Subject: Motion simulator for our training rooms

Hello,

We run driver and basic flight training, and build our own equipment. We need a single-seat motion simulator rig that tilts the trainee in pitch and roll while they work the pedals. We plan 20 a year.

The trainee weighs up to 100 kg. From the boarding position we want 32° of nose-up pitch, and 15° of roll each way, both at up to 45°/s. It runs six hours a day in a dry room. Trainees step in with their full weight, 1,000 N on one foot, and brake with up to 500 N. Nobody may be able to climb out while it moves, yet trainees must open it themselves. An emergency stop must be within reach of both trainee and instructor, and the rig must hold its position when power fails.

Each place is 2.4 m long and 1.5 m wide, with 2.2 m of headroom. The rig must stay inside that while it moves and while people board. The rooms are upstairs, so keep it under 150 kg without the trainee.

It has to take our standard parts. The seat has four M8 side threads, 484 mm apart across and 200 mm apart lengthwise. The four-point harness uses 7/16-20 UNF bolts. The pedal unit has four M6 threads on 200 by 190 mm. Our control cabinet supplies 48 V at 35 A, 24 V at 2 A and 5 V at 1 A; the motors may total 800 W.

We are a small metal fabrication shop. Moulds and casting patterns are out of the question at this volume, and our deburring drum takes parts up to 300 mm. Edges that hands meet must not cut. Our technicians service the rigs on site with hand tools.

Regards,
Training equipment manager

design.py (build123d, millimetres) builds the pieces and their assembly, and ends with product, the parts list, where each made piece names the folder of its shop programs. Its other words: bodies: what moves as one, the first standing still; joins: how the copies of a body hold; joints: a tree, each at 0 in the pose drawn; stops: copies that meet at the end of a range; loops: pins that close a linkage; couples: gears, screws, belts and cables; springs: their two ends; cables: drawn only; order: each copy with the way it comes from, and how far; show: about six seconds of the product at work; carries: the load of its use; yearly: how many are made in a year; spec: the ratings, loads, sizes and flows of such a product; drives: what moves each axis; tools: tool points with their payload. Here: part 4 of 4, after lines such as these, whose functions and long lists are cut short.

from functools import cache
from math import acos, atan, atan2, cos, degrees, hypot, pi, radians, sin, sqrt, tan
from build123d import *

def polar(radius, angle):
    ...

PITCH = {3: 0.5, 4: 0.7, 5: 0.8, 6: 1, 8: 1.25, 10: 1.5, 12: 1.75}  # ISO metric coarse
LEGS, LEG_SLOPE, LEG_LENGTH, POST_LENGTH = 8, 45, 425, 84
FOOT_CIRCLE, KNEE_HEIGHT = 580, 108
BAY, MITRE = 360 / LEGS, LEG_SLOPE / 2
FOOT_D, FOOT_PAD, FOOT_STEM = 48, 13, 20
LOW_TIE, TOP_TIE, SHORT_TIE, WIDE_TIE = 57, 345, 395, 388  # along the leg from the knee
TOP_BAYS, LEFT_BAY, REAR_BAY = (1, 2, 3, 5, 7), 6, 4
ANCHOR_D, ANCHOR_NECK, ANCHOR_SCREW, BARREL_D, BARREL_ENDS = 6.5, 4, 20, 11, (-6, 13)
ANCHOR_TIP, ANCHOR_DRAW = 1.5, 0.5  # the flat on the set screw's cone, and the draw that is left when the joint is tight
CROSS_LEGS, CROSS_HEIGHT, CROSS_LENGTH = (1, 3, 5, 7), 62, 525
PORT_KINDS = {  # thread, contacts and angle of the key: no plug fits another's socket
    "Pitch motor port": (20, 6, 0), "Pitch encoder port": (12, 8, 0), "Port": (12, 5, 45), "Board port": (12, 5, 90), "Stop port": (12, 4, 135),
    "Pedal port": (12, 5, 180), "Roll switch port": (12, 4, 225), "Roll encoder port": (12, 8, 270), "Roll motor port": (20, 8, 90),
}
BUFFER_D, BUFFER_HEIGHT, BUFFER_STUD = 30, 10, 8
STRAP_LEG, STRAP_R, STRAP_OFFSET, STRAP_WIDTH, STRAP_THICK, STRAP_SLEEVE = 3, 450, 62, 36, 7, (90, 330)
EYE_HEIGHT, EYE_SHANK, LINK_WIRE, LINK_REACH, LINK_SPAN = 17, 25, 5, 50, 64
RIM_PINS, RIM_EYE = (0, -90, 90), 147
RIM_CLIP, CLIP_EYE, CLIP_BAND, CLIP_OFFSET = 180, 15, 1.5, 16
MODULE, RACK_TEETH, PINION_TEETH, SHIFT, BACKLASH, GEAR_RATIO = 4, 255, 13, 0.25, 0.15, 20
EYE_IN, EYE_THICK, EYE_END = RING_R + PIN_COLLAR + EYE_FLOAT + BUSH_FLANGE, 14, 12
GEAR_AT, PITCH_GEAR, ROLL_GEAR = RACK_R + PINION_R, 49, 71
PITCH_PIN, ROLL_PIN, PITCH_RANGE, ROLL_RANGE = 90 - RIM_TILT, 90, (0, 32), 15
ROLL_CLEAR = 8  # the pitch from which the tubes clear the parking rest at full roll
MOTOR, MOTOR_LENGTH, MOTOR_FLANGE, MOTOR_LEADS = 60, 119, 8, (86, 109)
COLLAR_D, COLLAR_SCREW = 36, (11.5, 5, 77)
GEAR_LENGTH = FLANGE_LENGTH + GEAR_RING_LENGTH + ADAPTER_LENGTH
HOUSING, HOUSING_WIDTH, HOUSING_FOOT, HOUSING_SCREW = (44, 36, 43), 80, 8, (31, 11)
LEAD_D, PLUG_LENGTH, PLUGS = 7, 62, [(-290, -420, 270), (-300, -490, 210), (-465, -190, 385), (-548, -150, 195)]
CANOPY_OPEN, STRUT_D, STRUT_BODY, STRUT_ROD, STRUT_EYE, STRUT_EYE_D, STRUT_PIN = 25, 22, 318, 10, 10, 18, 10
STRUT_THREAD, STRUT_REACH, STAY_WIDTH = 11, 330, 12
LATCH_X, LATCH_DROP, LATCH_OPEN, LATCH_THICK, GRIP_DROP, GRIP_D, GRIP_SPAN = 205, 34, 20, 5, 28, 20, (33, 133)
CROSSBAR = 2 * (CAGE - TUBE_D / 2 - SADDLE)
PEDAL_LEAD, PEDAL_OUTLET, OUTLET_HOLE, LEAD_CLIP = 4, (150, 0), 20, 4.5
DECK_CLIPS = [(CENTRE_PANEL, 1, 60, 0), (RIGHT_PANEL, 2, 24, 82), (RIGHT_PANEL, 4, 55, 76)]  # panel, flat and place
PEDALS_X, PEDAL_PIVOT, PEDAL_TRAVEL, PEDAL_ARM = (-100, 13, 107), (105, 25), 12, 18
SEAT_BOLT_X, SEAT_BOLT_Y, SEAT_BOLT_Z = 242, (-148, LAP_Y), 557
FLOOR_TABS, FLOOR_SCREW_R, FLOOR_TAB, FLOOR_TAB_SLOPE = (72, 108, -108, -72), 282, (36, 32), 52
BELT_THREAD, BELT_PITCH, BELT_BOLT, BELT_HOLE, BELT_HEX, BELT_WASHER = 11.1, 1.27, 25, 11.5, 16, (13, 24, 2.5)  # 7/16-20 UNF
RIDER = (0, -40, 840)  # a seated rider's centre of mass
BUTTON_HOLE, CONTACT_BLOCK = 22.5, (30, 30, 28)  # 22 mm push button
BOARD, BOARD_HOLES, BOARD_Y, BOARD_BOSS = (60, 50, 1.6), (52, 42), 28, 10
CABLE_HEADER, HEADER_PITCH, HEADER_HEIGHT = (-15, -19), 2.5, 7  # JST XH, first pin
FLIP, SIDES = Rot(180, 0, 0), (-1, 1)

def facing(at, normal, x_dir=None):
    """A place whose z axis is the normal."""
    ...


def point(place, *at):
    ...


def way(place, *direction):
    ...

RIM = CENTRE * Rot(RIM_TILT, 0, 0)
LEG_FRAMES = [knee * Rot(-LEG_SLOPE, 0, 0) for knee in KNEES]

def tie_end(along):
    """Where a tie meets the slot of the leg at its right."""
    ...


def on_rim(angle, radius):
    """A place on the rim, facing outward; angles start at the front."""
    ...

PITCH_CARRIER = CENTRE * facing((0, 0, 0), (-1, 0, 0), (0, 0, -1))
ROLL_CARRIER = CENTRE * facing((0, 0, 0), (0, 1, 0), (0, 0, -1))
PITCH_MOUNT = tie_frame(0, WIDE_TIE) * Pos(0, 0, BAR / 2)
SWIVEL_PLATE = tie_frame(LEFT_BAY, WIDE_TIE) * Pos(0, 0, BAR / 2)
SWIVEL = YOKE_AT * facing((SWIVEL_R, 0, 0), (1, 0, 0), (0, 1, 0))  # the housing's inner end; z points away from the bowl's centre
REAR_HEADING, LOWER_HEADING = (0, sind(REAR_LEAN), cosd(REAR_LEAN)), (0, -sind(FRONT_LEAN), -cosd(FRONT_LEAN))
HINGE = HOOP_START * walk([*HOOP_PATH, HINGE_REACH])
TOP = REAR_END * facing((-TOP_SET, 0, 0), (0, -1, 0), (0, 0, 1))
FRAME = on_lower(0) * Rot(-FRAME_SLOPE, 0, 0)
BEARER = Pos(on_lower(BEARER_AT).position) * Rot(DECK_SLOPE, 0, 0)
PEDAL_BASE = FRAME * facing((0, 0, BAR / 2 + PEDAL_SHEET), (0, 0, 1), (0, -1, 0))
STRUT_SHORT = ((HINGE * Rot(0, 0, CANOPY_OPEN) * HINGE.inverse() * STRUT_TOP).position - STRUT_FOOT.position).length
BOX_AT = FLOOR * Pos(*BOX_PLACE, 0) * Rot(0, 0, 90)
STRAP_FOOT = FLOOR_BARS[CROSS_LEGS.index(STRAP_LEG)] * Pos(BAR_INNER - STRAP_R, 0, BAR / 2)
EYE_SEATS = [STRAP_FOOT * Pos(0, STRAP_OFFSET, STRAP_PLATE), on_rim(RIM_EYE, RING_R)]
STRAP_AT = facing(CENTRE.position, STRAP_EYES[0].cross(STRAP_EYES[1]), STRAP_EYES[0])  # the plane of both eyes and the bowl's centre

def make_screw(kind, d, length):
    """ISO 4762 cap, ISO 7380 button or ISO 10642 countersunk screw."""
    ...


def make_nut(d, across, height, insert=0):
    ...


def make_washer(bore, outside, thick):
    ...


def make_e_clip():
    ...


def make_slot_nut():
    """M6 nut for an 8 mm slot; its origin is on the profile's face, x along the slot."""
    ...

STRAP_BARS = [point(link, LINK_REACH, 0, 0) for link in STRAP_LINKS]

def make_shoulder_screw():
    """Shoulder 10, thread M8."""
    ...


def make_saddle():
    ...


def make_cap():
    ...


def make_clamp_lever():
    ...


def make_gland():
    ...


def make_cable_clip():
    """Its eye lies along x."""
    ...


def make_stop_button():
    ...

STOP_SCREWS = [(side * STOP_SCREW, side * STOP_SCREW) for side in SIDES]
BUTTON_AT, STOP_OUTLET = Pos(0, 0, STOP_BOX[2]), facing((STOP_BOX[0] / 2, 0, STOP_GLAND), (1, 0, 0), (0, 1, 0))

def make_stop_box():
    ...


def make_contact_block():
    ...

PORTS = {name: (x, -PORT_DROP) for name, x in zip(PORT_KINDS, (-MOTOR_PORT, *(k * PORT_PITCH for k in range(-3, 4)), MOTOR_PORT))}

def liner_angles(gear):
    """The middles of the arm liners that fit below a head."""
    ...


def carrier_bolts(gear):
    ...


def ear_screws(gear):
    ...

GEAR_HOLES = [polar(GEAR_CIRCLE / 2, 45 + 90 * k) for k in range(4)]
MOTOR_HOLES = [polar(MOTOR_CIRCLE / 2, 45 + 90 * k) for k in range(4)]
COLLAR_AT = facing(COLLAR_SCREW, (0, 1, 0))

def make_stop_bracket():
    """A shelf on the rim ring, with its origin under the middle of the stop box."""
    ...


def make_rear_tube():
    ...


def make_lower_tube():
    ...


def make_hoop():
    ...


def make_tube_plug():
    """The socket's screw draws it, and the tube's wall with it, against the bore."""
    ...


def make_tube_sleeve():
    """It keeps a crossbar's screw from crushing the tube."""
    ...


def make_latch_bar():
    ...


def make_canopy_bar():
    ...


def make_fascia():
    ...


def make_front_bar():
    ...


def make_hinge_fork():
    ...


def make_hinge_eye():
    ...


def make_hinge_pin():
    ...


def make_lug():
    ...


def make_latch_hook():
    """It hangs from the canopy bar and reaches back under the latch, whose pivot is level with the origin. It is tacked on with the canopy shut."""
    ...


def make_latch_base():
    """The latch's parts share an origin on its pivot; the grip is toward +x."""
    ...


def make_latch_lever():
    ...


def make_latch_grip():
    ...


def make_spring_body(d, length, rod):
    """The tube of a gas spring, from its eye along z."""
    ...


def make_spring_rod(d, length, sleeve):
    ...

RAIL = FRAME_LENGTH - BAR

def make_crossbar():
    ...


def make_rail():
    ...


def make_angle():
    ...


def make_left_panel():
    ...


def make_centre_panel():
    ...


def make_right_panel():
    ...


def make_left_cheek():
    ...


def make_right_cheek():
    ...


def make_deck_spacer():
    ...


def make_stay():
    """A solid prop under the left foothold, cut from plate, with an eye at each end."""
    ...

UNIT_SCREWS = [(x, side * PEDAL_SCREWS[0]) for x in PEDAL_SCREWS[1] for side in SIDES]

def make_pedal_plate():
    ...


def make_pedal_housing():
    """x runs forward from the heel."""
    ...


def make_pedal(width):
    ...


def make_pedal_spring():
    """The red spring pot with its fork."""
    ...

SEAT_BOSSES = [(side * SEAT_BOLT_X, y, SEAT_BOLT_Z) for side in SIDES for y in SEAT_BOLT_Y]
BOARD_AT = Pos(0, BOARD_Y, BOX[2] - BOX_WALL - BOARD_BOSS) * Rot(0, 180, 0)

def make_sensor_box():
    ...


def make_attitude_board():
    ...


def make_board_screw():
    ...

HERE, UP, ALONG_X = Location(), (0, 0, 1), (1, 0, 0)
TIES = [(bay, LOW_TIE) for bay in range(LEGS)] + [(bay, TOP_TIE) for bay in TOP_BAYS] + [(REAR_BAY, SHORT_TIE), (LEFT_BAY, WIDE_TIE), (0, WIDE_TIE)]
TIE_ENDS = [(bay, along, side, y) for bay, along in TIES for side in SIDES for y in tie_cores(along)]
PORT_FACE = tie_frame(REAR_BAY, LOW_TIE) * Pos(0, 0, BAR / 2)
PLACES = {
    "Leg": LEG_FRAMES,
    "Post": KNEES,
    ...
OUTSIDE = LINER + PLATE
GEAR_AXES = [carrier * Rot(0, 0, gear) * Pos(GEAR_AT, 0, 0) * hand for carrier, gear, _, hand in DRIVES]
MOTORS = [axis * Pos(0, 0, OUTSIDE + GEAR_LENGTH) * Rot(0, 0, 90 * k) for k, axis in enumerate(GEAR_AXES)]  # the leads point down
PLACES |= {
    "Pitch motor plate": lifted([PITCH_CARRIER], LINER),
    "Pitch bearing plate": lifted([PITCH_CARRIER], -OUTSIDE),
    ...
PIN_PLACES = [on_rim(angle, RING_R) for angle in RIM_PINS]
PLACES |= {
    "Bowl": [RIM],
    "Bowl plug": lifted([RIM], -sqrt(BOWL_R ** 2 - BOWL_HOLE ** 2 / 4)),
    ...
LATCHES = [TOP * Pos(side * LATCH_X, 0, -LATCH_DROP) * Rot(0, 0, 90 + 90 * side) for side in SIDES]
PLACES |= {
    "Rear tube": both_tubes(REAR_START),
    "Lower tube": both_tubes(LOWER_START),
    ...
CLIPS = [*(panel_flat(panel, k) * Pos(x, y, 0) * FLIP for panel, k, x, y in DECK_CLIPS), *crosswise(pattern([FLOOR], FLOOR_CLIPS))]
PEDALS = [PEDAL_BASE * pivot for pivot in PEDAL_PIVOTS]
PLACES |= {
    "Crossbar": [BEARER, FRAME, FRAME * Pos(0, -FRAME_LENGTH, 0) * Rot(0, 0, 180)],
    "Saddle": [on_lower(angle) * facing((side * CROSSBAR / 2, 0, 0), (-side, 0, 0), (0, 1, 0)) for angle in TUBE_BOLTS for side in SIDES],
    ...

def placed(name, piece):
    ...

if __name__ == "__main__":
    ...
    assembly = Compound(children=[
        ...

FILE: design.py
        *placed("Belt nut", make_nut(BELT_THREAD, BELT_HEX, 9, 2.5)),  # Belt nut
        *placed("Sensor box", make_sensor_box()),  # Sensor box
        *placed("Box screw", make_screw("cap", 4, 10)),  # Box screw
        *placed("Attitude board", make_attitude_board()),  # Attitude board
        *placed("Board screw", make_board_screw()),  # Board screw
        *placed("Stop bracket", make_stop_bracket()),  # Stop bracket
        *placed("Stop box", make_stop_box()),  # Stop box
        *placed("Stop box screw", make_screw("cap", 4, 10)),  # Stop box screw
        *placed("Stop button", make_stop_button()),  # Stop button
        *placed("Contact block", make_contact_block()),  # Contact block
        *placed("Gland", make_gland()),  # Gland
        *placed("Gland nut", make_nut(12, 18, 6)),  # Gland nut
        *placed("Rear tube", make_rear_tube()),  # Rear tube
        *placed("Lower tube", make_lower_tube()),  # Lower tube
        *placed("Tube plug", make_tube_plug()),  # Tube plug
        *placed("Hoop", make_hoop()),  # Hoop
        *placed("Cap", make_cap()),  # Cap
        *placed("Latch bar", make_latch_bar()),  # Latch bar
        *placed("Canopy bar", make_canopy_bar()),  # Canopy bar
        *placed("Fascia", make_fascia()),  # Fascia
        *placed("Fascia screw", make_screw("button", 4, 8)),  # Fascia screw
        *placed("Front bar", make_front_bar()),  # Front bar
        *placed("Hinge fork", make_hinge_fork()),  # Hinge fork
        *placed("Hinge eye", make_hinge_eye()),  # Hinge eye
        *placed("Hinge pin", make_hinge_pin()),  # Hinge pin
        *placed("Hinge clip", make_e_clip()),  # Hinge clip
        *placed("Lug", make_lug()),  # Lug
        *placed("Shoulder screw", make_shoulder_screw()),  # Shoulder screw
        *placed("Gas spring", make_spring_body(STRUT_D, STRUT_BODY, STRUT_ROD)),  # Gas spring
        *placed("Gas spring rod", make_spring_rod(STRUT_ROD, STRUT_REACH, STRUT_SHORT - STRUT_BODY)),  # Gas spring rod
        *placed("Stay", make_stay()),  # Stay
        *placed("Stay nut", make_nut(8, 13, 6.8)),  # Stay nut
        *placed("Latch hook", make_latch_hook()),  # Latch hook
        *placed("Latch base", make_latch_base()),  # Latch base
        *placed("Latch lever", make_latch_lever()),  # Latch lever
        *placed("Red grip", make_latch_grip()),  # Red grip
        *placed("Pale grip", make_latch_grip()),  # Pale grip
        *placed("Latch screw", make_screw("button", 4, 8)),  # Latch screw
        *placed("Crossbar", make_crossbar()),  # Crossbar
        *placed("Saddle", make_saddle()),  # Saddle
        *placed("Tube sleeve", make_tube_sleeve()),  # Tube sleeve
        *placed("Tube washer", make_washer(8.4, 16, 1.6)),  # Tube washer
        *placed("Tube screw", make_screw("button", 8, 60)),  # Tube screw
        *placed("Rail", make_rail()),  # Rail
        *placed("Rail screw", make_screw("button", 8, 40)),  # Rail screw
        *placed("Angle", make_angle()),  # Angle
        *placed("Angle nut", make_slot_nut()),  # Angle nut
        *placed("Angle screw", make_screw("button", 6, 10)),  # Angle screw
        *placed("Clamp lever", make_clamp_lever()),  # Clamp lever
        *placed("Stay foot screw", make_screw("button", 6, 16)),  # Stay foot screw
        *placed("Stay foot nut", make_nut(6, 10, 5.2, 1.8)),  # Stay foot nut
        *placed("Left panel", make_left_panel()),  # Left panel
        *placed("Centre panel", make_centre_panel()),  # Centre panel
        *placed("Right panel", make_right_panel()),  # Right panel
        *placed("Left cheek", make_left_cheek()),  # Left cheek
        *placed("Right cheek", make_right_cheek()),  # Right cheek
        *placed("Cable clip", make_cable_clip()),  # Cable clip
        *placed("Tray nut", make_slot_nut()),  # Tray nut
        *placed("Tray screw", make_screw("button", 6, 12)),  # Tray screw
        *placed("Ramp nut", make_slot_nut()),  # Ramp nut
        *placed("Ramp screw", make_screw("button", 6, 12)),  # Ramp screw
        *placed("Deck spacer", make_deck_spacer()),  # Deck spacer
        *placed("Spacer screw", make_screw("button", 6, 35)),  # Spacer screw
        *placed("Pedal plate", make_pedal_plate()),  # Pedal plate
        *placed("Rail nut", make_slot_nut()),  # Rail nut
        *placed("Plate screw", make_screw("button", 6, 10)),  # Plate screw
        *placed("Pedal housing", make_pedal_housing()),  # Pedal housing
        *placed("Pedal screw", make_screw("button", 6, 12)),  # Pedal screw
        *placed("Throttle pedal", make_pedal(45)),  # Throttle pedal
        *placed("Pedal", make_pedal(58)),  # Pedal
        *placed("Pedal spring", make_pedal_spring()),  # Pedal spring
    ])


# ---------------------------------------------------------------- product
def copies(*names, only=None):
    """The copies of these pieces: all, or those whose numbers from 0 are listed."""
    return [f"{name}-{k + 1}" for name in names for k in range(len(PLACES[name])) if only is None or k in only]


def one(name, k=0):
    return f"{name}-{k + 1}"


def share(name, k, among):
    """The numbers of the copies that belong to the k-th of several like groups."""
    each = len(PLACES[name]) // among
    return range(k * each, (k + 1) * each)


def xyz(vector):
    return [round(value, 6) for value in vector]


def made(material, finish, *names):
    return {name: {"folder": name.lower().replace(" ", "_"), "material": material, "finish": finish} for name in names}


def standard(size, *names, finish="stainless steel"):
    return {name: {"bought": size, "finish": finish} for name in names}


def bought(unit, material, finish, grams, threads=()):
    return {"bought": unit, "material": material, "finish": finish, "grams": grams, **({"threads": list(threads)} if threads else {})}


def thread(male, d, start, end, pitch=None):
    return {"male": male, "d": d, "pitch": pitch or PITCH[d], "from": xyz(start), "to": xyz(end)}


def axial(male, d, start, end, pitch=None, at=(0, 0)):
    return thread(male, d, (*at, start), (*at, end), pitch)


PROFILE, ALLOY, STEEL, STRONG = "aluminium 6063-T6", "aluminium 6061-T6", "mild steel S235", "structural steel S355"
STAINLESS, TURNED = "stainless steel 304", "stainless steel 303"
BLUE, BLACK, SEAT_BLUE = "#1c55a8 paint", "black paint", "#2b37a3 plastic"
BALL_UNIT, PEDAL_UNIT = "ball transfer unit, 30 mm ball, 45 mm body, 2.5 kN", "three-pedal unit with return springs and sensors, USB 5 V"
GEARBOX, SERVO = "planetary gearbox 60 mm, 20:1, 44 N m", "servo motor 60 mm, 48 V 400 W 1.27 N m 3000 rpm, with 24 V 2.2 N m brake and absolute encoder"
GAS_SPRING, LATCH = "friction gas spring 10/22, 500 long, 30 N push, 95 N friction", "lever latch with grip and ball detent, stays shut or open with 0.5 N m"
SEAT, HARNESS, STOP = "bucket seat, composite shell with foam and cloth", "four-point harness, 48 mm webbing, with bolt-in anchor plates", "boxed emergency stop button 22 mm, 24 V 2 A, two break contacts"
STRAP, RING_BOLT = "rubber tension strap with a clamped loop at each end, 340 long when free, 450 N at 750, 260 N at 500", "ring bolt M6 x 25 with captive delta ring"
PORT_NAMES = {
    "Pitch motor port": "M23 power, 6-pole, 30 A", "Pitch encoder port": "M12 A-coded, 8-pole, 2 A", "Port": "M12 A-coded, 5-pole, 4 A",
    "Board port": "M12 B-coded, 5-pole, 4 A", "Stop port": "M12 T-coded, 4-pole, 12 A", "Pedal port": "USB mini-B in an M12 shell, 1 A",
    "Roll switch port": "M12 D-coded, 4-pole, 4 A", "Roll encoder port": "M12 X-coded, 8-pole, 0.5 A", "Roll motor port": "M23 power, 8-pole, 30 A",
}

PIECES = {
    **made(PROFILE, "aluminium", "Leg", "Post", "Low tie", "Top tie", "Short tie", "Wide tie", "Floor bar", "Crossbar", "Rail", "Rest rail", "Rest post", "Rest beam"),
    **made(PROFILE, "aluminium", "Rear tube", "Hoop", "Latch bar", "Canopy bar", "Front bar"),
    **made("aluminium 6082-T6", "aluminium", "Lower tube"),  # it keeps over 100 MPa beside its welds
    **made(ALLOY, "aluminium", "Knee link", "Centre plate", "Socket plate", "Pitch motor plate", "Pitch bearing plate", "Roll motor plate", "Roll bearing plate"),
    **made(ALLOY, "aluminium", "Hinge fork", "Hinge eye", "Lug", "Latch hook", "Deck spacer", "Seat floor", "Fascia", "Bearing cover", "Tube plug", "Tube sleeve", "Head spacer"),
    **made(ALLOY, "black anodised aluminium", "Pitch mount", "Swivel housing"),
    **made("aluminium 5052-H32", "aluminium", "Left panel", "Centre panel", "Right panel", "Left cheek", "Right cheek", "Pedal plate", "Seat bracket"),
    **made("aluminium 7075-T6", "grey anodised aluminium", "Rack"),
    **made("steel C45", "blackened steel", "Pinion"),
    **made("alloy steel 42CrMo4", "blackened steel", "Swivel pin"),
    **made(STRONG, "blackened steel", "Yoke"),
    **made(STEEL, "zinc steel", "Angle", "Strap plate", "Stay"),
    **made(STRONG, "zinc steel", "Swivel plate"),
    **made(STRONG, BLUE, "Rim ring"),
    **made(STEEL, BLUE, "Socket", "Socket tab", "Stop bracket"),
    **made(STAINLESS, "stainless steel", "Bowl", "Bowl plug", "Floor tab", "Ball shim"),
    **made(TURNED, "stainless steel", "Hinge pin"),
    **made("stainless steel 420", "stainless steel", "Rim pin"),  # bar bought hardened and tempered, QT800
    **made("phosphor bronze", "bronze", "Eye bush"),
    **made("acetal (POM)", "#1c55a8 plastic", "Arm liner", "Head liner", "Head cover"),
    **made("acetal (POM)", "black plastic", "End block"),
    **made("PA12", "dark grey plastic", "Sensor box"),
    **made("FR4", "green plastic", "Attitude board"),
    **standard("ISO7380 M4x8", "Latch screw", "Fascia screw", "Cover screw"),
    **standard("ISO7380 M6x10", "Socket plate screw", "Angle screw", "Plate screw"),
    **standard("ISO7380 M6x12", "Cross screw", "Pedal screw", "Tray screw", "Ramp screw"),
    **standard("ISO7380 M6x14", "Mount screw"),
    **standard("ISO7380 M6x16", "Housing screw", "Ear screw", "Floor screw", "Bracket screw", "Stay foot screw", "Strap plate screw"),
    **standard("ISO7380 M6x18", "Swivel plate screw"),
    **standard("ISO7380 M6x25", "Rim screw"),
    **standard("ISO7380 M6x35", "Spacer screw"),
    **standard("ISO7380 M6x60", "Carrier bolt"),
    **standard("ISO7380 M8x20", "Seat screw"),
    **standard("ISO7380 M8x16", "Link screw"),
    **standard("ISO7380 M8x40", "Rail screw"),
    **standard("ISO7380 M8x60", "Tube screw"),
    **standard("ISO7380 M8x80", "Post screw"),
    **standard("ISO4762 M4x10", "Box screw", "Stop box screw"),
    **standard("ISO4762 M4x12", "Collar screw"),
    **standard("ISO4762 M4x16", "Motor screw"),
    **standard("ISO4762 M5x12", "Gear screw"),
    **standard("ISO4762 M8x45", "Pin screw"),
    **standard("ISO4762 M12x60", "Swivel screw", finish="blackened steel"),  # class 12.9, tightened to 120 N m
    **standard("ISO10642 M8x30", "Socket screw"),
    **standard("ISO4026 M3x6", "Ball set screw"),
    **standard("ISO4026 M5x6", "Pinion screw"),
    **standard("ISO2338 6x16", "Tie dowel", finish="steel"),
    **standard("ISO2338 6x50", "Head dowel", finish="steel"),
    **standard("ISO2338 8x26", "Stop dowel", finish="steel"),
    **standard("ISO2338 8x50", "Ear dowel", finish="steel"),
    **standard("TAPPING 2.9x9.5", "Board screw"),
    **standard("ISO7040 M6", "Carrier nut", "Rim nut", "Bracket nut", "Stay foot nut", "Floor eye nut"),
    **standard("ISO7040 M8", "Post nut", "Pin nut"),
    **standard("ISO4032 M8", "Stay nut", "Rest foot nut"),
    **standard("ISO4032 M10", "Foot nut"),
    **standard("ISO4035 M8x1", "Switch nut"),
    **standard("ISO4035 M12x1.5", "Port nut", "Gland nut"),
    **standard("ISO4035 M20x1.5", "Motor port nut"),
    **standard("ISO7089 M8", "Pin washer", "Tube washer"),
    **standard("ISO7089 M12", "Belt washer"),
    **standard("DIN6799 8", "Hinge clip"),
    **standard("BEARING 6805", "Pinion outer ring", "Pinion inner ring"),
    **standard("GLAND M12", "Gland", finish="black plastic"),
    **{name: bought("slot nut M6 for 8 mm slot", "steel", "zinc steel", 9, [axial(False, 6, -0.7, -8.3)]) for name in ("Cross nut", "Tie nut", "Angle nut", "Tray nut", "Ramp nut", "Rail nut", "Buffer nut")},
    "Anchor": bought("mitre connector's anchor for 8 mm slot", "steel", "zinc steel", 11),
    "Rest anchor": bought("square connector's anchor for 8 mm slot", "steel", "zinc steel", 11),
    "Anchor screw": bought("cone-point set screw ISO 4027 M6 x 8", "steel", "zinc steel", 1, [axial(True, 6, 0, ANCHOR_TIP / 2 - 6.5)]),
    "Anchor barrel": bought("mitre connector's cross piece, 11 mm, M6", "steel", "zinc steel", 8, [axial(False, 6, BARREL_ENDS[1], ANCHOR_NECK / 2)]),
    "Clinch nut": bought("hardened self-clinching nut M6 for stainless sheet to 90 HRB", "precipitation-hardened stainless steel", "stainless steel", 2, [axial(False, 6, 4, -0.9)]),
    "Post washer": bought("large washer ISO 7093, 8 mm", "stainless steel", "stainless steel", 6),
    "Swivel washer": bought("large washer ISO 7093, 12 mm, 300 HV", "steel", "zinc steel", 22),
    "Swivel bush": bought("flanged plain bush 25 x 28 x 16.5, PTFE-lined", "steel", "bronze", 19),
    "Rim clip": bought("P-clip 15 mm, M6", "nylon", "black plastic", 3),
    "Cable clip": bought("self-adhesive cable clip 4 mm", "nylon", "black plastic", 1),
    "Foot": bought("levelling foot 48 mm, M10", "steel and nylon", "black plastic", 55, [axial(True, 10, FOOT_PAD, KNEE_HEIGHT - POST_LENGTH + FOOT_STEM)]),
    "Rest foot": bought("levelling foot 40 mm, M8", "steel and nylon", "black plastic", 35, [axial(True, 8, FOOT_PAD, KNEE_HEIGHT - POST_LENGTH + FOOT_STEM)]),
    "Rest buffer": bought("rubber buffer 30 x 10 with M6 stud, 70 Shore A, 2 kN", "rubber", "black rubber", 18, [axial(True, 6, 0, -BUFFER_STUD)]),
    "Roll buffer": bought("polyurethane buffer sleeve 6 x 14 x 20, 90 Shore A", "rubber", "black rubber", 3),
    "Strap": bought(STRAP, "rubber", "red rubber", 240),
    "Strap link": bought(RING_BOLT, "steel", "zinc steel", 25),
    "Ball housing": bought(BALL_UNIT, "steel", "zinc steel", 250),
    "Ball": bought(BALL_UNIT, "bearing steel", "chrome", 110),
    **{name: bought(RING_BOLT, "steel", "zinc steel", 29, [axial(True, 6, 0, -EYE_SHANK)]) for name in ("Floor eye", "Rim eye")},
    **{name: bought(f"panel socket {PORT_NAMES[name]}", "brass", "nickel", 18 if d == 12 else 55, [axial(True, d, 0, -14, 1.5)]) for name, (d, _, _) in PORT_KINDS.items()},
    "Gear flange": bought(GEARBOX, "aluminium", "aluminium", 150, [axial(False, 5, 0, 9, at=at) for at in GEAR_HOLES]),
    "Gear ring": bought(GEARBOX, "steel", "blackened steel", 260),
    "Gear adapter": bought(GEARBOX, "aluminium", "aluminium", 230, [axial(False, 4, GEAR_LENGTH, GEAR_LENGTH - 11, at=at) for at in MOTOR_HOLES]),
    "Gear output": bought(GEARBOX, "steel", "steel", 380),
    "Gear sun": bought(GEARBOX, "steel", "steel", 80, [thread(False, 4, point(COLLAR_AT, 0, 0, -COLLAR_SCREW[1] - 0.75), point(COLLAR_AT, 0, 0, -17))]),
    "Motor": bought(SERVO, "aluminium and steel", BLACK, 1300),
    "Motor rotor": bought(SERVO, "steel", "steel", 400),
    "Plug": bought("round power plug and coupling M17, 6-pole, 48 V 20 A", "plastic", "black plastic", 40),
    "Encoder plug": bought("round signal plug and coupling M17, 12-pole, keyed apart from the power plug, 3 A", "plastic", "black plastic", 35),
    **{name: bought("inductive proximity switch M8, 2 mm on all metals, 24 V 10 mA", "stainless steel", "stainless steel", 15, [axial(True, 8, 0, 30, 1)]) for name in ("Home switch", "Limit switch")},
    "Seat": bought(SEAT, "glass fibre composite", SEAT_BLUE, 7500, [thread(False, 8, (x, y, z), (x - 20 * x / SEAT_BOLT_X, y, z)) for x, y, z in SEAT_BOSSES]),
    "Left patch": bought(SEAT, "leather", "#c4c6cc plastic", 30),
    "Right patch": bought(SEAT, "leather", "#c4c6cc plastic", 30),
    "Harness": bought(HARNESS, "fabric", "#dedde2 plastic", 600),
    "Adjuster": bought(HARNESS, "steel", "black plastic", 90),
    "Buckle": bought(HARNESS, "steel", "black plastic", 220),
    "Lap adjuster": bought(HARNESS, "steel", "zinc steel", 60),
    "Lap plate": bought(HARNESS, "steel", "zinc steel", 115),
    "Shoulder plate": bought(HARNESS, "steel", "zinc steel", 80),
    "Belt screw": bought("seat belt bolt 7/16-20 UNF x 25, grade 8", "steel", "zinc steel", 30, [axial(True, BELT_THREAD, 0, -BELT_BOLT, BELT_PITCH)]),
    "Belt nut": bought("nylon-insert nut 7/16-20 UNF", "steel", "zinc steel", 11, [axial(False, BELT_THREAD, 0, 9, BELT_PITCH)]),
    "Stop box": bought(STOP, "plastic", "#e6bf14 plastic", 80, [thread(False, 12, STOP_OUTLET.position, point(STOP_OUTLET, 0, 0, -8), 1.5), *(axial(False, 4, 0, 10, at=at) for at in STOP_SCREWS)]),
    "Stop button": bought(STOP, "plastic", "red plastic", 35),
    "Contact block": bought(STOP, "plastic", "black plastic", 30),
    "Cap": bought("buffer plug for 42 x 3 tube", "rubber", "#b9bcc0 plastic", 12),
    "Shoulder screw": bought("shoulder screw 10 x 10, M8 x 11", "steel", "zinc steel", 20, [axial(True, 8, 0, -STRUT_THREAD)]),
    "Gas spring": bought(GAS_SPRING, "steel", BLUE, 330),
    "Gas spring rod": bought(GAS_SPRING, "steel", "#55524e paint", 220),
    "Latch base": bought(LATCH, "stainless steel", "stainless steel", 40),
    "Latch lever": bought(LATCH, "stainless steel", "stainless steel", 60),
    "Red grip": bought(LATCH, "plastic", "#d8323c plastic", 25),
    "Pale grip": bought(LATCH, "plastic", "#d9c9cc plastic", 25),
    "Saddle": bought("saddle washer 12 mm for 42 mm tube", "aluminium", "aluminium", 3),
    "Clamp lever": bought("adjustable clamp lever M8 x 14", "zinc", BLACK, 110, [axial(True, 8, 0, -14)]),
    "Pedal housing": bought(PEDAL_UNIT, "ABS", "#2a2a2c plastic", 2000, [axial(False, 6, 0, 12, at=at) for at in UNIT_SCREWS]),
    "Throttle pedal": bought(PEDAL_UNIT, "steel", "blackened steel", 200),
    "Pedal": bought(PEDAL_UNIT, "steel", "blackened steel", 220),
    "Pedal spring": bought(PEDAL_UNIT, "plastic", "#e0261c plastic", 90),
}

# What belongs to each drive, hand and pedal
AXES, HANDS = ("pitch", "roll"), ("left", "right")
PEDAL_NAMES = {"throttle": one("Throttle pedal"), "brake": one("Pedal", 0), "clutch": one("Pedal", 1)}
GEARBOX_PARTS = ("Gear flange", "Gear ring", "Gear adapter", "Gear output", "Gear sun")
LEAD_PLUGS = [one(name, k) for k in range(2) for name in ("Plug", "Encoder plug")]


def of_drive(name, k):
    """The numbers of one drive's liners, bolts or ear screws; the roll carrier has more of them."""
    first = {"Arm liner": 2 * len(liner_angles(PITCH_GEAR)), "Ear screw": 2 * len(ear_screws(PITCH_GEAR))}.get(name, len(carrier_bolts(PITCH_GEAR)))
    return range(first, len(PLACES[name])) if k else range(first)


def carrier_copies(k):
    found = copies(f"{AXES[k].title()} motor plate", f"{AXES[k].title()} bearing plate")
    found += copies("Head liner", "Head cover", "End block", "Pinion outer ring", "Bearing cover", *GEARBOX_PARTS[:3], "Motor", "Home switch", "Limit switch", only=[k])
    found += copies("Switch nut", only=[k, k + 2])
    for name in ("Arm liner", "Carrier bolt", "Carrier nut", "Ear screw"):
        found += copies(name, only=of_drive(name, k))
    for name in ("Gear screw", "Motor screw", "Cover screw", "Head spacer", "Head dowel", "Ear dowel"):
        found += copies(name, only=share(name, k, 2))
    return found


MOVING = {
    "roll carrier": carrier_copies(1) + copies("Roll buffer", "Yoke", "Swivel pin", "Swivel washer", "Swivel screw"),
    **{f"{axis} rack": copies("Rack", "Eye bush", "Stop dowel", only=[k]) for k, axis in enumerate(AXES)},
    **{f"{axis} pinion": copies("Pinion", "Pinion screw", "Pinion inner ring", "Gear output", only=[k]) for k, axis in enumerate(AXES)},
    **{f"{axis} rotor": copies("Motor rotor", "Gear sun", "Collar screw", only=[k]) for k, axis in enumerate(AXES)},
    **{f"plug {k + 1}": [plug] for k, plug in enumerate(LEAD_PLUGS)},
    "canopy": copies("Hoop", "Canopy bar", "Fascia", "Fascia screw", "Hinge eye", "Latch hook") + copies("Cap", only=[4, 5]) + copies("Lug", "Shoulder screw", only=[0, 1]),
    **{f"{hand} gas spring": [one("Gas spring", k)] for k, hand in enumerate(HANDS)},
    **{f"{hand} rod": [one("Gas spring rod", k)] for k, hand in enumerate(HANDS)},
    **{f"{hand} latch": [one("Latch lever", k), one(grip)] for k, (hand, grip) in enumerate(zip(HANDS, ("Red grip", "Pale grip")))},
    **{name: [pedal, one("Pedal spring", k)] for k, (name, pedal) in enumerate(PEDAL_NAMES.items())},
}
# The clamp levers lock the pedal frame to the tubes, and the solid stay holds the left panel's free edge; the frame has one position
ON_BOWL = list(PLACES)[list(PLACES).index("Bowl"):]
COCKPIT = [copy for copy in copies(*ON_BOWL) if not any(copy in body for body in MOVING.values())] + [one("Strap link", 1)]

# Welds are TIG fillets. Screws and plain nuts that have no nylon insert are set with medium thread locker.
JOINS = [
    *([one("Eye bush", k), one("Rack", k), "press"] for k in range(2)),
    *([one("Pinion inner ring", k), one("Pinion", k), "press"] for k in range(2)),
    *([one("Stop dowel", k), one("Rack", k), "press"] for k in range(2)),
    *([dowel, one(f"{AXES[k // 2].title()} motor plate"), "press"] for k, dowel in enumerate(copies("Head dowel"))),
    *([dowel, one(("Pitch mount", "Yoke")[k // 2]), "press"] for k, dowel in enumerate(copies("Ear dowel"))),
    *([dowel, one(piece), "press"] for dowel, piece in zip(copies("Tie dowel"), ("Pitch mount", "Swivel plate"))),
    *([link, one(eye), "linked"] for link, eye in zip(copies("Strap link"), ("Floor eye", "Rim eye"))),
    [one("Stop bracket"), one("Rim ring"), "weld"],
    *([one("Motor rotor", k), one("Gear sun", k), "clamp"] for k in range(2)),
    *([bush, one("Swivel housing"), "press"] for bush in copies("Swivel bush")),
    *([copy, one("Bowl"), "weld"] for copy in copies("Bowl plug", "Floor tab")),
    *([one("Clinch nut", k), one("Floor tab", k), "press"] for k in range(len(FLOOR_TABS))),
    *([one("Socket tab", k), other, "weld"] for k in range(4) for other in (one("Rim ring"), one("Socket", k))),
    *([one(bar), one(tube, k), "weld"] for bar, tube in (("Latch bar", "Rear tube"), ("Front bar", "Lower tube"), ("Canopy bar", "Hoop")) for k in range(2)),
    *([one(piece, k), one(tube, k), "weld"] for piece, tube in (("Hinge fork", "Lower tube"), ("Hinge eye", "Hoop")) for k in range(2)),
    *([lug, one("Hoop" if k < 2 else "Lower tube", k % 2), "weld"] for k, lug in enumerate(copies("Lug"))),
    *([hook, one("Canopy bar"), "weld"] for hook in copies("Latch hook")),
    *([plug, tube, "glue"] for plug, tube in zip(copies("Tube plug"), copies("Rear tube", "Lower tube"))),
    *([one(f"{side} cheek"), one(f"{panel} panel"), "weld"] for side in ("Left", "Right") for panel in (side, "Centre")),
    *([clip, one(piece), "glue"] for clip, piece in zip(copies("Cable clip"), ("Centre panel", "Right panel", "Right panel", "Seat floor", "Seat floor"))),
    *([cap, tube, "press"] for cap, tube in zip(copies("Cap"), copies("Rear tube", "Lower tube", "Hoop"))),
    *([one("Hinge clip", k), one("Hinge pin", k), "snap"] for k in range(2)),
]


def hinge(name, on, moves, place, axis=UP, **more):
    return {"name": name, "type": "hinge", "on": on, "moves": moves, "at": xyz(place.position), "axis": xyz(way(place, *axis)), **more}


LATCHES_OPEN = {f"{hand} latch": LATCH_OPEN for hand in HANDS}
JOINTS = [
    hinge("pitch", "base", "pitch rack", PITCH_CARRIER, range=list(PITCH_RANGE)),
    hinge("roll", "pitch rack", "cockpit", on_rim(RIM_PINS[0], EYE_IN + EYE_THICK / 2), range=[-ROLL_RANGE, ROLL_RANGE], after={"pitch": ROLL_CLEAR}),
    hinge("swivel", "base", "roll carrier", SWIVEL * Pos(0, 0, HOUSING[1] / 2)),
    hinge("roll stroke", "roll carrier", "roll rack", ROLL_CARRIER),
    *(hinge(f"{axis} {part}", on, f"{axis} {part}", place * Pos(0, 0, height))
      for axis, on, place in zip(AXES, ("base", "roll carrier"), (PITCH_CARRIER * Pos(*polar(GEAR_AT, PITCH_GEAR), 0), GEAR_AXES[1]))
      for part, height in (("pinion", 0), ("rotor", OUTSIDE + GEAR_LENGTH))),
    # The plugs dangle on the motors' leads
    *(hinge(f"plug {k + 1}", "base", f"plug {k + 1}", Pos(*at), slack=True) for k, at in enumerate(PLUGS)),
    # The latches hold the canopy shut; at any other angle the gas springs' friction holds it
    hinge("canopy", "cockpit", "canopy", HINGE, range=[0, CANOPY_OPEN], after=LATCHES_OPEN, holds_by=[one("Latch lever"), one("Latch hook")]),
    *(hinge(f"{hand} gas spring", "canopy", f"{hand} gas spring", place, ALONG_X) for hand, place in zip(HANDS, PLACES["Gas spring"])),
    *(hinge(f"{hand} rod", f"{hand} gas spring", f"{hand} rod", place) | {"type": "slide"} for hand, place in zip(HANDS, PLACES["Gas spring"])),
    # Each latch stays where it is put, on the detent inside its unit: the rider opens both, then pushes the canopy.
    *(hinge(f"{hand} latch", "cockpit", f"{hand} latch", LATCHES[k], (0, 1, 0), range=[0, LATCH_OPEN], holds_by=[one("Latch base", k), one("Latch lever", k)]) for k, hand in enumerate(HANDS)),
    *(hinge(name, "cockpit", name, place, (0, 1, 0), range=[0, PEDAL_TRAVEL], holds_by=[one("Pedal housing"), pedal]) for (name, pedal), place in zip(PEDAL_NAMES.items(), PEDALS)),
]
LOOPS = [
    {"between": ["roll rack", "cockpit"], "at": xyz(on_rim(RIM_PINS[1], EYE_IN + EYE_THICK / 2).position), "axis": ALONG_X},
    *({"between": [f"{hand} rod", "cockpit"], "at": xyz(place.position), "axis": ALONG_X} for hand, place in zip(HANDS, PLACES["Gas spring rod"])),
]
RACK_RATIO = RACK_TEETH / PINION_TEETH
COUPLES = [
    *({"follows": f"{axis} pinion", "drive": drive, "ratio": hand * RACK_RATIO, "between": [one("Pinion", k), one("Rack", k)]} for k, (axis, drive, hand) in enumerate(zip(AXES, ("pitch", "roll stroke"), SIDES))),
    *({"follows": f"{axis} rotor", "drive": f"{axis} pinion", "ratio": GEAR_RATIO, "between": [one("Gear sun", k), one("Gear output", k)], "unit": True} for k, axis in enumerate(AXES)),
]


# The order of assembly
def put(things, direction, travel):
    return [{"put": things, "from": xyz(Vector(direction).normalized()), "travel": travel}]


def fit(name, travel, only=None, axis=UP, along_with=()):
    """Steps that bring copies in along one of their own axes; those that come the same way go in together."""
    steps = {}
    for k, place in enumerate(PLACES[name]):
        if only is None or k in only:
            steps.setdefault((*xyz(way(place, *axis)), k if along_with else 0), []).extend(copies(name, *along_with, only=[k]))
    return [step for key, things in steps.items() for step in put(things, key[:3], travel)]


def group(name, first, *steps):
    return [{"group": name, "steps": [{"put": [first]}, *(step for some in steps for step in some)]}]


DOWN = (0, 0, -1)


def leg_group(k):
    anchors = [n for n, (bay, _, side, _) in enumerate(TIE_ENDS) if (bay + (side - 1) // 2) % LEGS == k]
    along = way(LEG_FRAMES[k], *UP)
    return group(
        f"leg {k + 1}", one("Knee link", k),
        put([one("Leg", k)], along, 130), fit("Link screw", 30, share("Link screw", k, LEGS)), put([one("Post", k)], DOWN, 110),
        fit("Foot nut", 15, [k]), fit("Foot", 35, [k], DOWN), put(copies("Anchor", only=anchors), along, LEG_LENGTH),
        fit("Ball shim", 10, [k]), fit("Ball housing", 30, [k], along_with=["Ball"]), fit("Ball set screw", 20, [k]),
    )

def ties_of(bay):
    """The ties of one bay, with the cross pieces and slot nuts that go into them first."""
    names = {LOW_TIE: "Low tie", TOP_TIE: "Top tie", SHORT_TIE: "Short tie", WIDE_TIE: "Wide tie"}
    nuts = {(REAR_BAY, LOW_TIE): range(2), (0, WIDE_TIE): range(2, 6), (LEFT_BAY, WIDE_TIE): range(6, 10)}
    groups, things = [], []
    for tie in (tie for tie in TIES if tie[0] == bay):
        copy = one(names[tie[1]], [other for other in TIES if other[1] == tie[1]].index(tie))
        barrels = [n for n, end in enumerate(TIE_ENDS) if end[:2] == tie]
        groups += group(f"fitted {copy.lower()}", copy, fit("Tie nut", 2 * round(tie_end(tie[1]).X), nuts.get(tie, ()), ALONG_X), fit("Anchor barrel", 25, barrels))
        things.append(f"@fitted {copy.lower()}")
    return groups, things


def tie_steps(bay, side=1):
    return [step for thing in ties_of(bay)[1] for step in put([thing], way(Rot(0, 0, BAY * bay), side, 0, 0), 50)]


def anchor_screws(bays):
    return fit("Anchor screw", 15, [n for n, end in enumerate(TIE_ENDS) if end[0] in bays])


def half_group(name, legs):
    steps = [step for k in legs[1:] for step in (*tie_steps(k), *put([f"@leg {k + 1}"], way(Rot(0, 0, BAY * k), *ALONG_X), 50), *anchor_screws([k]))]
    return group(name, f"@leg {legs[0] + 1}", steps)


def drive_group(k):
    axis, toward = AXES[k].title(), way(GEAR_AXES[k], *UP)
    near, far = ("Head cover", "Head liner")[::1 - 2 * k]
    liners = of_drive("Arm liner", k)
    return [
        *group(f"{AXES[k]} rack", one("Rack", k), fit("Eye bush", 20, [k], DOWN), fit("Stop dowel", 30, [k]), fit("Rim pin", 25, [k], DOWN)),
        *group(
            f"{AXES[k]} drive", one(f"{axis} motor plate"),
            fit("Head dowel", 15, share("Head dowel", k, 2)), put(copies(*GEARBOX_PARTS, only=[k]), toward, 70), fit("Gear screw", 20, share("Gear screw", k, 2)),
            put([one("Pinion", k)], -toward, 40), fit("Pinion screw", 15, [k]), put(copies("Pinion inner ring", "Pinion outer ring", only=[k]), -toward, 12),
            put([one(near, k), one("End block", k), *copies("Arm liner", only=liners[::2])], -toward, 60), put([f"@{AXES[k]} rack"], -toward, 60),
            fit("Roll buffer", 30, [0] * k), put([one(far, k), *copies("Arm liner", only=liners[1::2])], -toward, 40),
            fit("Head spacer", 45, share("Head spacer", k, 2)), put([one(f"{axis} bearing plate")], -toward, 15),
            fit("Carrier bolt", 65, of_drive("Carrier bolt", k)), fit("Carrier nut", 15, of_drive("Carrier nut", k)),
            fit("Motor", 35, [k], along_with=["Motor rotor"]), fit("Motor screw", 20, share("Motor screw", k, 2)), fit("Collar screw", 45, [k]),
            fit("Bearing cover", 10, [k]), fit("Cover screw", 12, share("Cover screw", k, 2)), fit("Home switch", 25, [k]), fit("Limit switch", 25, [k]), fit("Switch nut", 25, [k, k + 2]),
        ),
    ]


def hang(k, outward, across):
    """A drive comes in between the ties, then inward onto its mount."""
    return [{"put": [f"@{AXES[k]} drive"], "path": [xyz(outward * 25), xyz(Vector(across) * 500)]}, *fit("Ear dowel", 55, share("Ear dowel", k, 2)), *fit("Ear screw", 20, of_drive("Ear screw", k))]


def from_middle(name, only, travel, *more):
    """Left and right copies in turn come from the middle, or from outside if the travel is negative."""
    return [step for k in only for step in put(copies(name, *more, only=[k]), (-SIDES[k % 2] * travel, 0, 0), abs(travel))]


def tube_screws(only):
    return [*fit("Tube sleeve", 50, only, DOWN), *fit("Tube washer", 10, only), *fit("Tube screw", 65, only)]


def rest_barrels(*ends):
    return [len(TIE_ENDS) + end for end in ends]


def rest_side(k):
    """A rail and a post of the parking rest; each anchor goes into its bar first, and its head then slides into a slot."""
    return [
        *group(f"rest rail {k + 1}", one("Rest rail", k), fit("Anchor barrel", 25, rest_barrels(k, k + 2)), fit("Rest anchor", 35, [k, k + 2], DOWN)),
        *group(
            f"rest side {k + 1}", one("Rest post", k), fit("Rest foot nut", 15, [k]), fit("Rest foot", 35, [k], DOWN), put([f"@rest rail {k + 1}"], UP, 110),
            fit("Anchor barrel", 25, rest_barrels(k + 4)), fit("Rest anchor", 35, [k + 4], DOWN), fit("Anchor screw", 15, rest_barrels(k + 2)),
        ),
    ]


ORDER = [
    *(step for k in range(LEGS) for step in (*leg_group(k), *ties_of(k)[0])),
    *half_group("right half", range(4)), *half_group("left half", range(4, 8)),
    {"put": ["@right half"]}, *tie_steps(0, -1), *tie_steps(REAR_BAY), *put(["@left half"], (-1, 0, 0), 50), *anchor_screws([0, REAR_BAY]),
    *(step for k in range(len(CROSS_LEGS)) for step in group(f"floor bar {k + 1}", one("Floor bar", k), fit("Cross nut", CROSS_LENGTH, [2 * k, 2 * k + 1], ALONG_X), fit("Cross nut", 140, [8, 9] * (CROSS_LEGS[k] == STRAP_LEG), (-1, 0, 0)))),
    *(step for k in range(len(CROSS_LEGS)) for step in put([f"@floor bar {k + 1}"], DOWN, 40)), *fit("Post screw", 95), *fit("Post washer", 20), *fit("Post nut", 20),
    *fit("Centre plate", 20), *fit("Cross screw", 20), *fit("Strap plate", 15), *fit("Strap plate screw", 20),
    {"put": [one("Floor eye"), one("Strap link", 0)], "path": [xyz(way(STRAP_FOOT, *move)) for move in ((0, 0, 30), (280, 0, 0), (0, 0, 400))]}, *fit("Floor eye nut", 20),
    *group("ports", one("Socket plate"), put(copies(*PORTS), way(PORT_FACE, *UP), 20), fit("Port nut", 15), fit("Motor port nut", 15)), *put(["@ports"], way(PORT_FACE, *UP), 30), *fit("Socket plate screw", 15),
    *group(
        "swivel", one("Swivel housing"),
        fit("Swivel bush", 20, axis=DOWN), fit("Swivel pin", 45, axis=DOWN), fit("Yoke", 15, axis=ALONG_X), fit("Swivel washer", 10), fit("Swivel screw", 65),
    ),
    *(step for k, name in enumerate(("Pitch mount", "Swivel plate")) for step in group(f"mount {k + 1}", one(name), fit("Tie dowel", 15, [k], DOWN))),
    *put(["@mount 1"], way(PITCH_MOUNT, *UP), 20), *fit("Mount screw", 20), *put(["@mount 2"], way(SWIVEL_PLATE, *UP), 20), *fit("Swivel plate screw", 22),
    *put(["@swivel"], way(SWIVEL_PLATE, *UP), 30), *fit("Housing screw", 20),
    *drive_group(0), *hang(0, way(PITCH_MOUNT, 0, -1, 0), (0, -0.98, 0.2)),
    *drive_group(1), *hang(1, way(SWIVEL, *UP), (-0.98, 0, 0.2)), *put(LEAD_PLUGS, UP, 20),
    *group("rim", one("Rim ring"), put(copies("Socket tab", "Stop bracket"), way(RIM, *UP), 40), from_middle("Socket", range(4), -20)),
    *(step for k in range(len(FLOOR_TABS)) for step in group(f"floor tab {k + 1}", one("Floor tab", k), fit("Clinch nut", 10, [k]))),
    *group(
        "bowl", one("Bowl"), fit("Bowl plug", 10), put([f"@floor tab {k + 1}" for k in range(len(FLOOR_TABS))], UP, 30), put(["@rim"], way(RIM, *UP), 60),
        fit("Rim clip", 10), fit("Rim screw", 30), put([one("Rim eye"), one("Strap link", 1)], way(EYE_SEATS[1], *UP), 30), fit("Rim nut", 20), fit("Rim pin", 10, [2]),
        put(copies("Stop box", "Stop button", "Contact block"), way(RIM, *UP), 20), fit("Stop box screw", 15), fit("Gland", 12, [1]),
    ),
    *put(["@bowl"], UP, 500), *fit("Pin screw", 50),
    *({"put": [one(name, k)], "path": [xyz(way(place, *move)) for move in ((0, 0, 19), (0, 50, 0), (60, 0, 0))]} for name in ("Pin washer", "Pin nut") for k, place in enumerate(PIN_PLACES)),
    *group("sensor box", one("Sensor box"), fit("Gland", 12, [0]), fit("Gland nut", 10), fit("Attitude board", 50), fit("Board screw", 15)),
    *group(
        "seat", one("Seat floor"), fit("Cable clip", 10, range(len(DECK_CLIPS), len(CLIPS))), put(["@sensor box"], UP, 20), fit("Box screw", 15), put(copies("Seat bracket"), UP, 20), fit("Bracket screw", 20), fit("Bracket nut", 15),
        fit("Lap plate", 10), fit("Shoulder plate", 10), fit("Belt screw", 30), fit("Belt washer", 22), fit("Belt nut", 20),
        put(copies("Seat", "Left patch", "Right patch"), UP, 150), fit("Seat screw", 25),
        [{"put": copies("Harness"), "in_place": "threaded"}, {"put": copies("Adjuster", "Buckle", "Lap adjuster"), "along": one("Harness")}],
    ),
    *put(["@seat"], UP, 600), *fit("Floor screw", 20),
    *group("rear cage", one("Latch bar"), from_middle("Rear tube", range(2), -30), fit("Tube plug", 55, [0, 1], DOWN), fit("Cap", 20, [0, 1])),
    *group("lower cage", one("Front bar"), from_middle("Lower tube", range(2), -30), fit("Hinge fork", 20, axis=(0, 1, 0)), from_middle("Lug", range(2, 7), 15), fit("Tube plug", 55, [2, 3], DOWN), fit("Cap", 20, [2, 3])),
    *put(["@rear cage"], REAR_HEADING, 80), *put(["@lower cage"], LOWER_HEADING, 80), *fit("Socket screw", 35), *fit("Saddle", 10),
    *group("bearer", one("Crossbar", 0), put(copies("Ramp nut"), ALONG_X, CROSSBAR)), *put(["@bearer"], way(BEARER, *UP), 60), *tube_screws([0, 1]),
    *group(
        "deck", one("Centre panel"), put(copies("Left cheek"), (-1, 0, 0), 10), put(copies("Right cheek"), ALONG_X, 10),
        put(copies("Left panel"), (-1, 0, 0), 20), put(copies("Right panel"), ALONG_X, 20), fit("Cable clip", 10, range(len(DECK_CLIPS))),
    ),
    *fit("Deck spacer", 10), *put(["@deck"], way(BEARER, *UP), 120), *fit("Ramp screw", 15), *fit("Spacer screw", 40),
    *(step for k in range(2) for step in group(f"rail {k + 1}", one("Rail", k), fit("Rail nut", RAIL, [k, k + 2], ALONG_X))),
    *group(
        "pedal frame", one("Crossbar", 1), put(copies("Crossbar", only=[2]), way(FRAME, *UP), 40), put(copies("Tray nut", "Angle nut"), ALONG_X, CROSSBAR),
        put(["@rail 1", "@rail 2"], way(FRAME, *UP), 40), fit("Rail screw", 55), fit("Angle", 15, [0, 1]), fit("Angle screw", 15),
    ),
    *put(["@pedal frame"], way(FRAME, *UP), 80), *tube_screws([2, 3]), *fit("Clamp lever", 20), *fit("Tray screw", 15),
    *group("pedals", one("Pedal plate"), put(copies("Pedal housing", "Throttle pedal", "Pedal", "Pedal spring"), way(FRAME, *UP), 20), fit("Pedal screw", 15)),
    *put(["@pedals"], way(FRAME, *UP), 30), *fit("Plate screw", 15),
    *fit("Angle", 15, [2]), *fit("Stay foot screw", 20), *fit("Stay foot nut", 15), *put(copies("Stay"), (0, 0, 1), 40), *fit("Shoulder screw", 25, [4, 5]), *fit("Stay nut", 15),
    *group(
        "canopy", one("Canopy bar"), put(copies("Latch hook"), way(TOP, *DOWN), 15), from_middle("Hoop", range(2), -30), fit("Hinge eye", 40, axis=DOWN),
        from_middle("Lug", range(2), 15), fit("Cap", 20, [4, 5]), fit("Fascia", 10), fit("Fascia screw", 12),
    ),
    *put(["@canopy"], (0, -0.85, 0.52), 80), *fit("Hinge pin", 40, axis=DOWN), *fit("Hinge clip", 15, axis=(-1, 0, 0)),
    *from_middle("Gas spring", range(2), 25, "Gas spring rod"), *fit("Shoulder screw", 25, range(4)),
    *({"put": [*copies("Latch base", "Latch lever", only=[k]), one(grip)], "path": [xyz(way(LATCHES[k], 25, 0, 0)), [0, 0, -60]]} for k, grip in enumerate(("Red grip", "Pale grip"))),
    *fit("Latch screw", 12),
    *rest_side(0), *rest_side(1),
    *group(
        "rest", one("Rest beam"), from_middle("Buffer nut", range(2), -35), fit("Rest buffer", 12),
        *(put([f"@rest side {k + 1}"], (side, 0, 0), 60) for k, side in enumerate(SIDES)), fit("Anchor screw", 15, rest_barrels(4, 5)),
    ),
    *put(["@rest"], DOWN, 90), *fit("Anchor screw", 15, rest_barrels(0, 1)),
    {"put": copies("Strap"), "in_place": "threaded"},
]


# Cables
def tip(body, place, z, sign=1):
    """A cable's end on a piece's own axis."""
    return [body, xyz(point(place, 0, 0, z)), xyz(way(place, 0, 0, sign))]


def via(body, *spots, place=HERE):
    return [[body, xyz(point(place, *spot))] for spot in spots]


def cable(d, *through, finish="black rubber"):
    return {"d": d, "finish": finish, "through": list(through)}


def to_port(name, d, start, *spots, aside=0):
    """A cable that drops to the floor and runs under the base to the back of a socket."""
    port = PLACES[name][0] * Pos(-aside, 0, 0)
    x = port.position.X
    return cable(d, *start, *via("base", *spots, (x, 230, 8), (x, 370, 12), (x, 440, 50)), tip("base", port, -14))


def through_clip(k):
    return ["cockpit", xyz(point(CLIPS[k], 0, 0, LEAD_CLIP)), xyz(way(CLIPS[k], *ALONG_X))]


CARRIERS = ("base", "roll carrier")
HEADER = BOX_AT * BOARD_AT * Pos(CABLE_HEADER[0] + 1.5 * HEADER_PITCH, CABLE_HEADER[1], BOARD[2] + HEADER_HEIGHT)
TERMINALS = PLACES["Contact block"][0] * facing((CONTACT_BLOCK[0] / 2, 0, 3 - CONTACT_BLOCK[2]), ALONG_X)
LEAD_PORTS = [f"{axis.title()} {kind} port" for axis in AXES for kind in ("motor", "encoder")]
OUTLETS = [motor * facing((MOTOR / 2 + 10, 0, z), ALONG_X) for motor in MOTORS for z in MOTOR_LEADS]
LEAD_SAG = [(-250, -450, 312), (-270, -480, 280), (-474, -196, 440), (-505, -195, 340)]
LEAD_DROP = [
    [(-285, -385, 130), (-250, -310, 25), (-170, -200, 8), (-40, 20, 8)], [(-295, -480, 70), (-280, -400, 14), (-205, -200, 8), (-65, 40, 8)],
    [(-450, -130, 250), (-410, -80, 110), (-330, -40, 15), (-150, 90, 8)], [(-535, -145, 70), (-460, -90, 14), (-350, -10, 8), (-180, 120, 8)],
]
GLAND_PLACE, STOP_GLAND_PLACE = PLACES["Gland"]
BUNDLE = [
    (205, -45, 69), (240, -30, 75), (266, 10, 75), (274, 60, 73), (262, 76, 74), (264, 30, 80), (246, -22, 81), (216, -58, 72), (232, -62, 73),
    (258, -15, 80), (277, 35, 75), (280, 66, 72), (270, 70, 81), (269, 20, 84), (244, -38, 82), (222, -30, 76), (204, -22, 69),
]


def over_rim(name, aside, apart):
    """Up behind the seat, over the rim through its clip, and in a slack loop down to a socket."""
    clip, x, eye = PLACES["Rim clip"][0], CLIP_OFFSET + aside, CLIP_EYE / 2 + CLIP_BAND + 0.2
    port = PLACES[name][0]
    return [
        *via("cockpit", *((apart, y, z) for y, z in ((200, 469), (260, 492), (330, 640), (335, 820)))),
        *via("cockpit", (x, -40, -36), (x, 14, -33), (x, 36, -13), place=clip),
        *(["cockpit", xyz(point(clip, x, y, eye)), xyz(way(clip, 0, -1, 0))] for y in (14, -10)), *via("cockpit", (apart + 10, 440, 830)),
        *via("base", (apart + 70, 500, 560), *((port.position.X + dx, y, z) for dx, y, z in ((-5, 440, 300), (5, 385, 150), (5, 400, 60), (0, 450, 58)))), tip("base", port, -14),
    ]


CABLES = [
    *(to_port(LEAD_PORTS[k], LEAD_D, [tip(CARRIERS[k // 2], OUTLETS[k], 0), *via("base", LEAD_SAG[k]), *(tip(f"plug {k + 1}", Pos(*at), z, -1) for z in (0, -PLUG_LENGTH))], *LEAD_DROP[k]) for k, at in enumerate(PLUGS)),
    to_port("Port", 4, [tip("base", PLACES["Home switch"][0], 34)], (58, -105, 205), (54, -145, 110), (52, -125, 15), (52, 60, 8), aside=-2.2),
    to_port("Port", 4, [tip("base", PLACES["Limit switch"][0], 34)], (60, -322, 330), (62, -250, 230), (63, -175, 105), (63, -135, 15), (64, 60, 8), aside=2.2),
    to_port("Roll switch port", 4, [tip("roll carrier", PLACES["Home switch"][1], 34)], (-275, 90, 240), (-315, 70, 130), (-320, 60, 20), (-215, 145, 8), aside=2.2),
    to_port("Roll switch port", 4, [tip("roll carrier", PLACES["Limit switch"][1], 34)], (-470, 105, 440), (-450, 90, 300), (-380, 66, 140), (-335, 66, 20), (-222, 153, 8), aside=-2.2),
    cable(
        6, tip("cockpit", HEADER, 0), *via("cockpit", (7, 30, 8), place=BOX_AT), tip("cockpit", GLAND_PLACE, -8), tip("cockpit", GLAND_PLACE, 22),
        *via("cockpit", (12, 152, 471)), *over_rim("Board port", -4.3, -8),
    ),
    cable(
        4, tip("cockpit", TERMINALS, 0), tip("cockpit", STOP_GLAND_PLACE, -8), tip("cockpit", STOP_GLAND_PLACE, 22), *via("cockpit", (-345, -150, 15), (-338, -145, -30), place=RIM),
        *via("cockpit", (-305, -85, 525), (-270, -55, 474)), through_clip(4), *via("cockpit", (-256, 85, 467), (-215, 135, 467), (-90, 150, 467)), *over_rim("Stop port", 5.3, -44),
    ),
    cable(PEDAL_LEAD, *via("cockpit", *BUNDLE, place=PEDAL_BASE)),
    cable(
        PEDAL_LEAD, tip("cockpit", PEDAL_BASE * Pos(*PEDAL_OUTLET, 0), 0, -1), *via("cockpit", (130, 0, -30), (60, 0, -44), (-35, 0, -46), place=PEDAL_BASE), through_clip(0),
        *via("cockpit", (45, -30, -20), (80, 22, -21), place=BEARER), through_clip(1), *via("cockpit", (112, -507, 339), (114, -460, 340)), through_clip(2),
        *via("cockpit", (116, -468, 21), (115, -388, 22), place=RIM), *via("cockpit", (105, -292, 492), (88, -255, 474), (60, -200, 467)), through_clip(3),
        *via("cockpit", (0, 20, 467), (-24, 130, 467)), *over_rim("Pedal port", 1, -26),
    ),
]

product = {
    "name": "Two-axis bowl motion simulator",
    "yearly": 20,
    "pieces": PIECES,
    "bodies": {"base": [], "cockpit": COCKPIT, **MOVING},
    "joins": JOINS,
    "joints": JOINTS,
    "stops": [
        {"joint": "pitch", "at": 0, "between": [one("Lower tube"), one("Rest buffer")]},
        {"joint": "canopy", "at": 0, "between": [one("Cap", 4), one("Cap", 0)]},
        {"joint": "canopy", "at": CANOPY_OPEN, "between": [one("Gas spring rod"), one("Gas spring")]},
    ],
    "springs": [{"copy": one("Strap"), "from": ["base", xyz(point(STRAP_AT, *STRAP_BARS[0]))], "to": ["cockpit", xyz(point(STRAP_AT, *STRAP_BARS[1]))]}],
    "loops": LOOPS,
    "couples": COUPLES,
    # 1.27 N m through 20:1 and 255:13 at 80 %, and 2.03 N m at the amplifiers' 16 A limit; each brake holds 860 N m at its rack.
    # The roll motor drives the roll stroke, which turns the bowl about the sloping roll axis with cos 38 degrees of its torque
    "drives": [
        {"joint": axis, "by": copies("Motor", "Motor rotor", only=[k]), "rated": rated, "peak": peak, "speed": 45, "brake": True}
        for k, (axis, rated, peak) in enumerate((("pitch", 395, 635), ("roll", 310, 500)))
    ],
    "tools": [{"on": one("Seat"), "at": list(RIDER), "payload_kg": 100}],
    "carries": [{"on": [one("Seat")], "newtons": 1000}],
    # The cabinet (left out) gives 48 V 35 A, 24 V 2 A and 5 V 1 A, each rail fused and isolated from the mains,
    # and plugs into the nine sockets on the rear tie, each of another coding.
    # Each motor: phases (10 A, 16 A peak), earth and 24 V brake from its own servo amplifier by one 7 mm lead, encoder (5 V) by the other.
    # Each home and limit switch: 24 V, 10 mA, by a 4 mm lead to its amplifier, which stops the axis and then lets its brake fall in.
    # Stop button: each of its two break contacts has its own 24 V loop in a 4 mm four-core lead. A safety relay watches both for
    # cross faults and holds two contactors in series. The stop is of category 1: when either loop opens, the amplifiers ramp down in 0.12 s,
    # and only then the relay's delayed contacts drop the contactors, which cuts the 48 V and lets the brakes fall in. The cabinet has a second button,
    # a braking resistor, and a battery on the 48 V with a converter for the 24 V, so that a mains failure ends in the same ramp
    # and the cockpit can still be lowered.
    # Attitude board: 5 V, 60 mA, and RS-485 to the motion controller by the 6 mm cockpit cable; a TVS array at its header guards the bus.
    # Pedals: USB 5 V by a 4 mm lead, which leaves the housing's underside and follows the cockpit cable.
    "cables": CABLES,
    "order": ORDER,
    "show": [
        {"move": {"pitch": 15}, "seconds": 0.9},
        {"move": {"pitch": 31, "throttle": PEDAL_TRAVEL}, "seconds": 0.9},
        {"move": {"pitch": 16, "roll": 14, "throttle": 0}, "seconds": 1},
        {"move": {"pitch": 16, "roll": -14}, "seconds": 1.4},
        {"move": {"pitch": 6, "roll": 0, "brake": PEDAL_TRAVEL, "clutch": PEDAL_TRAVEL}, "seconds": 1},
        {"move": {"pitch": 0, "brake": 0, "clutch": 0}, "seconds": 0.8},
    ],
    "spec": {
        "grams": 105000,
        "volts": 48,
        "watts": 800,
        "loads": [{"on": one("Crossbar"), "newtons": 1000, "way": list(DOWN)}, {"joint": "brake", "newtons": 500}],  # a rider steps in; full braking
    },
}
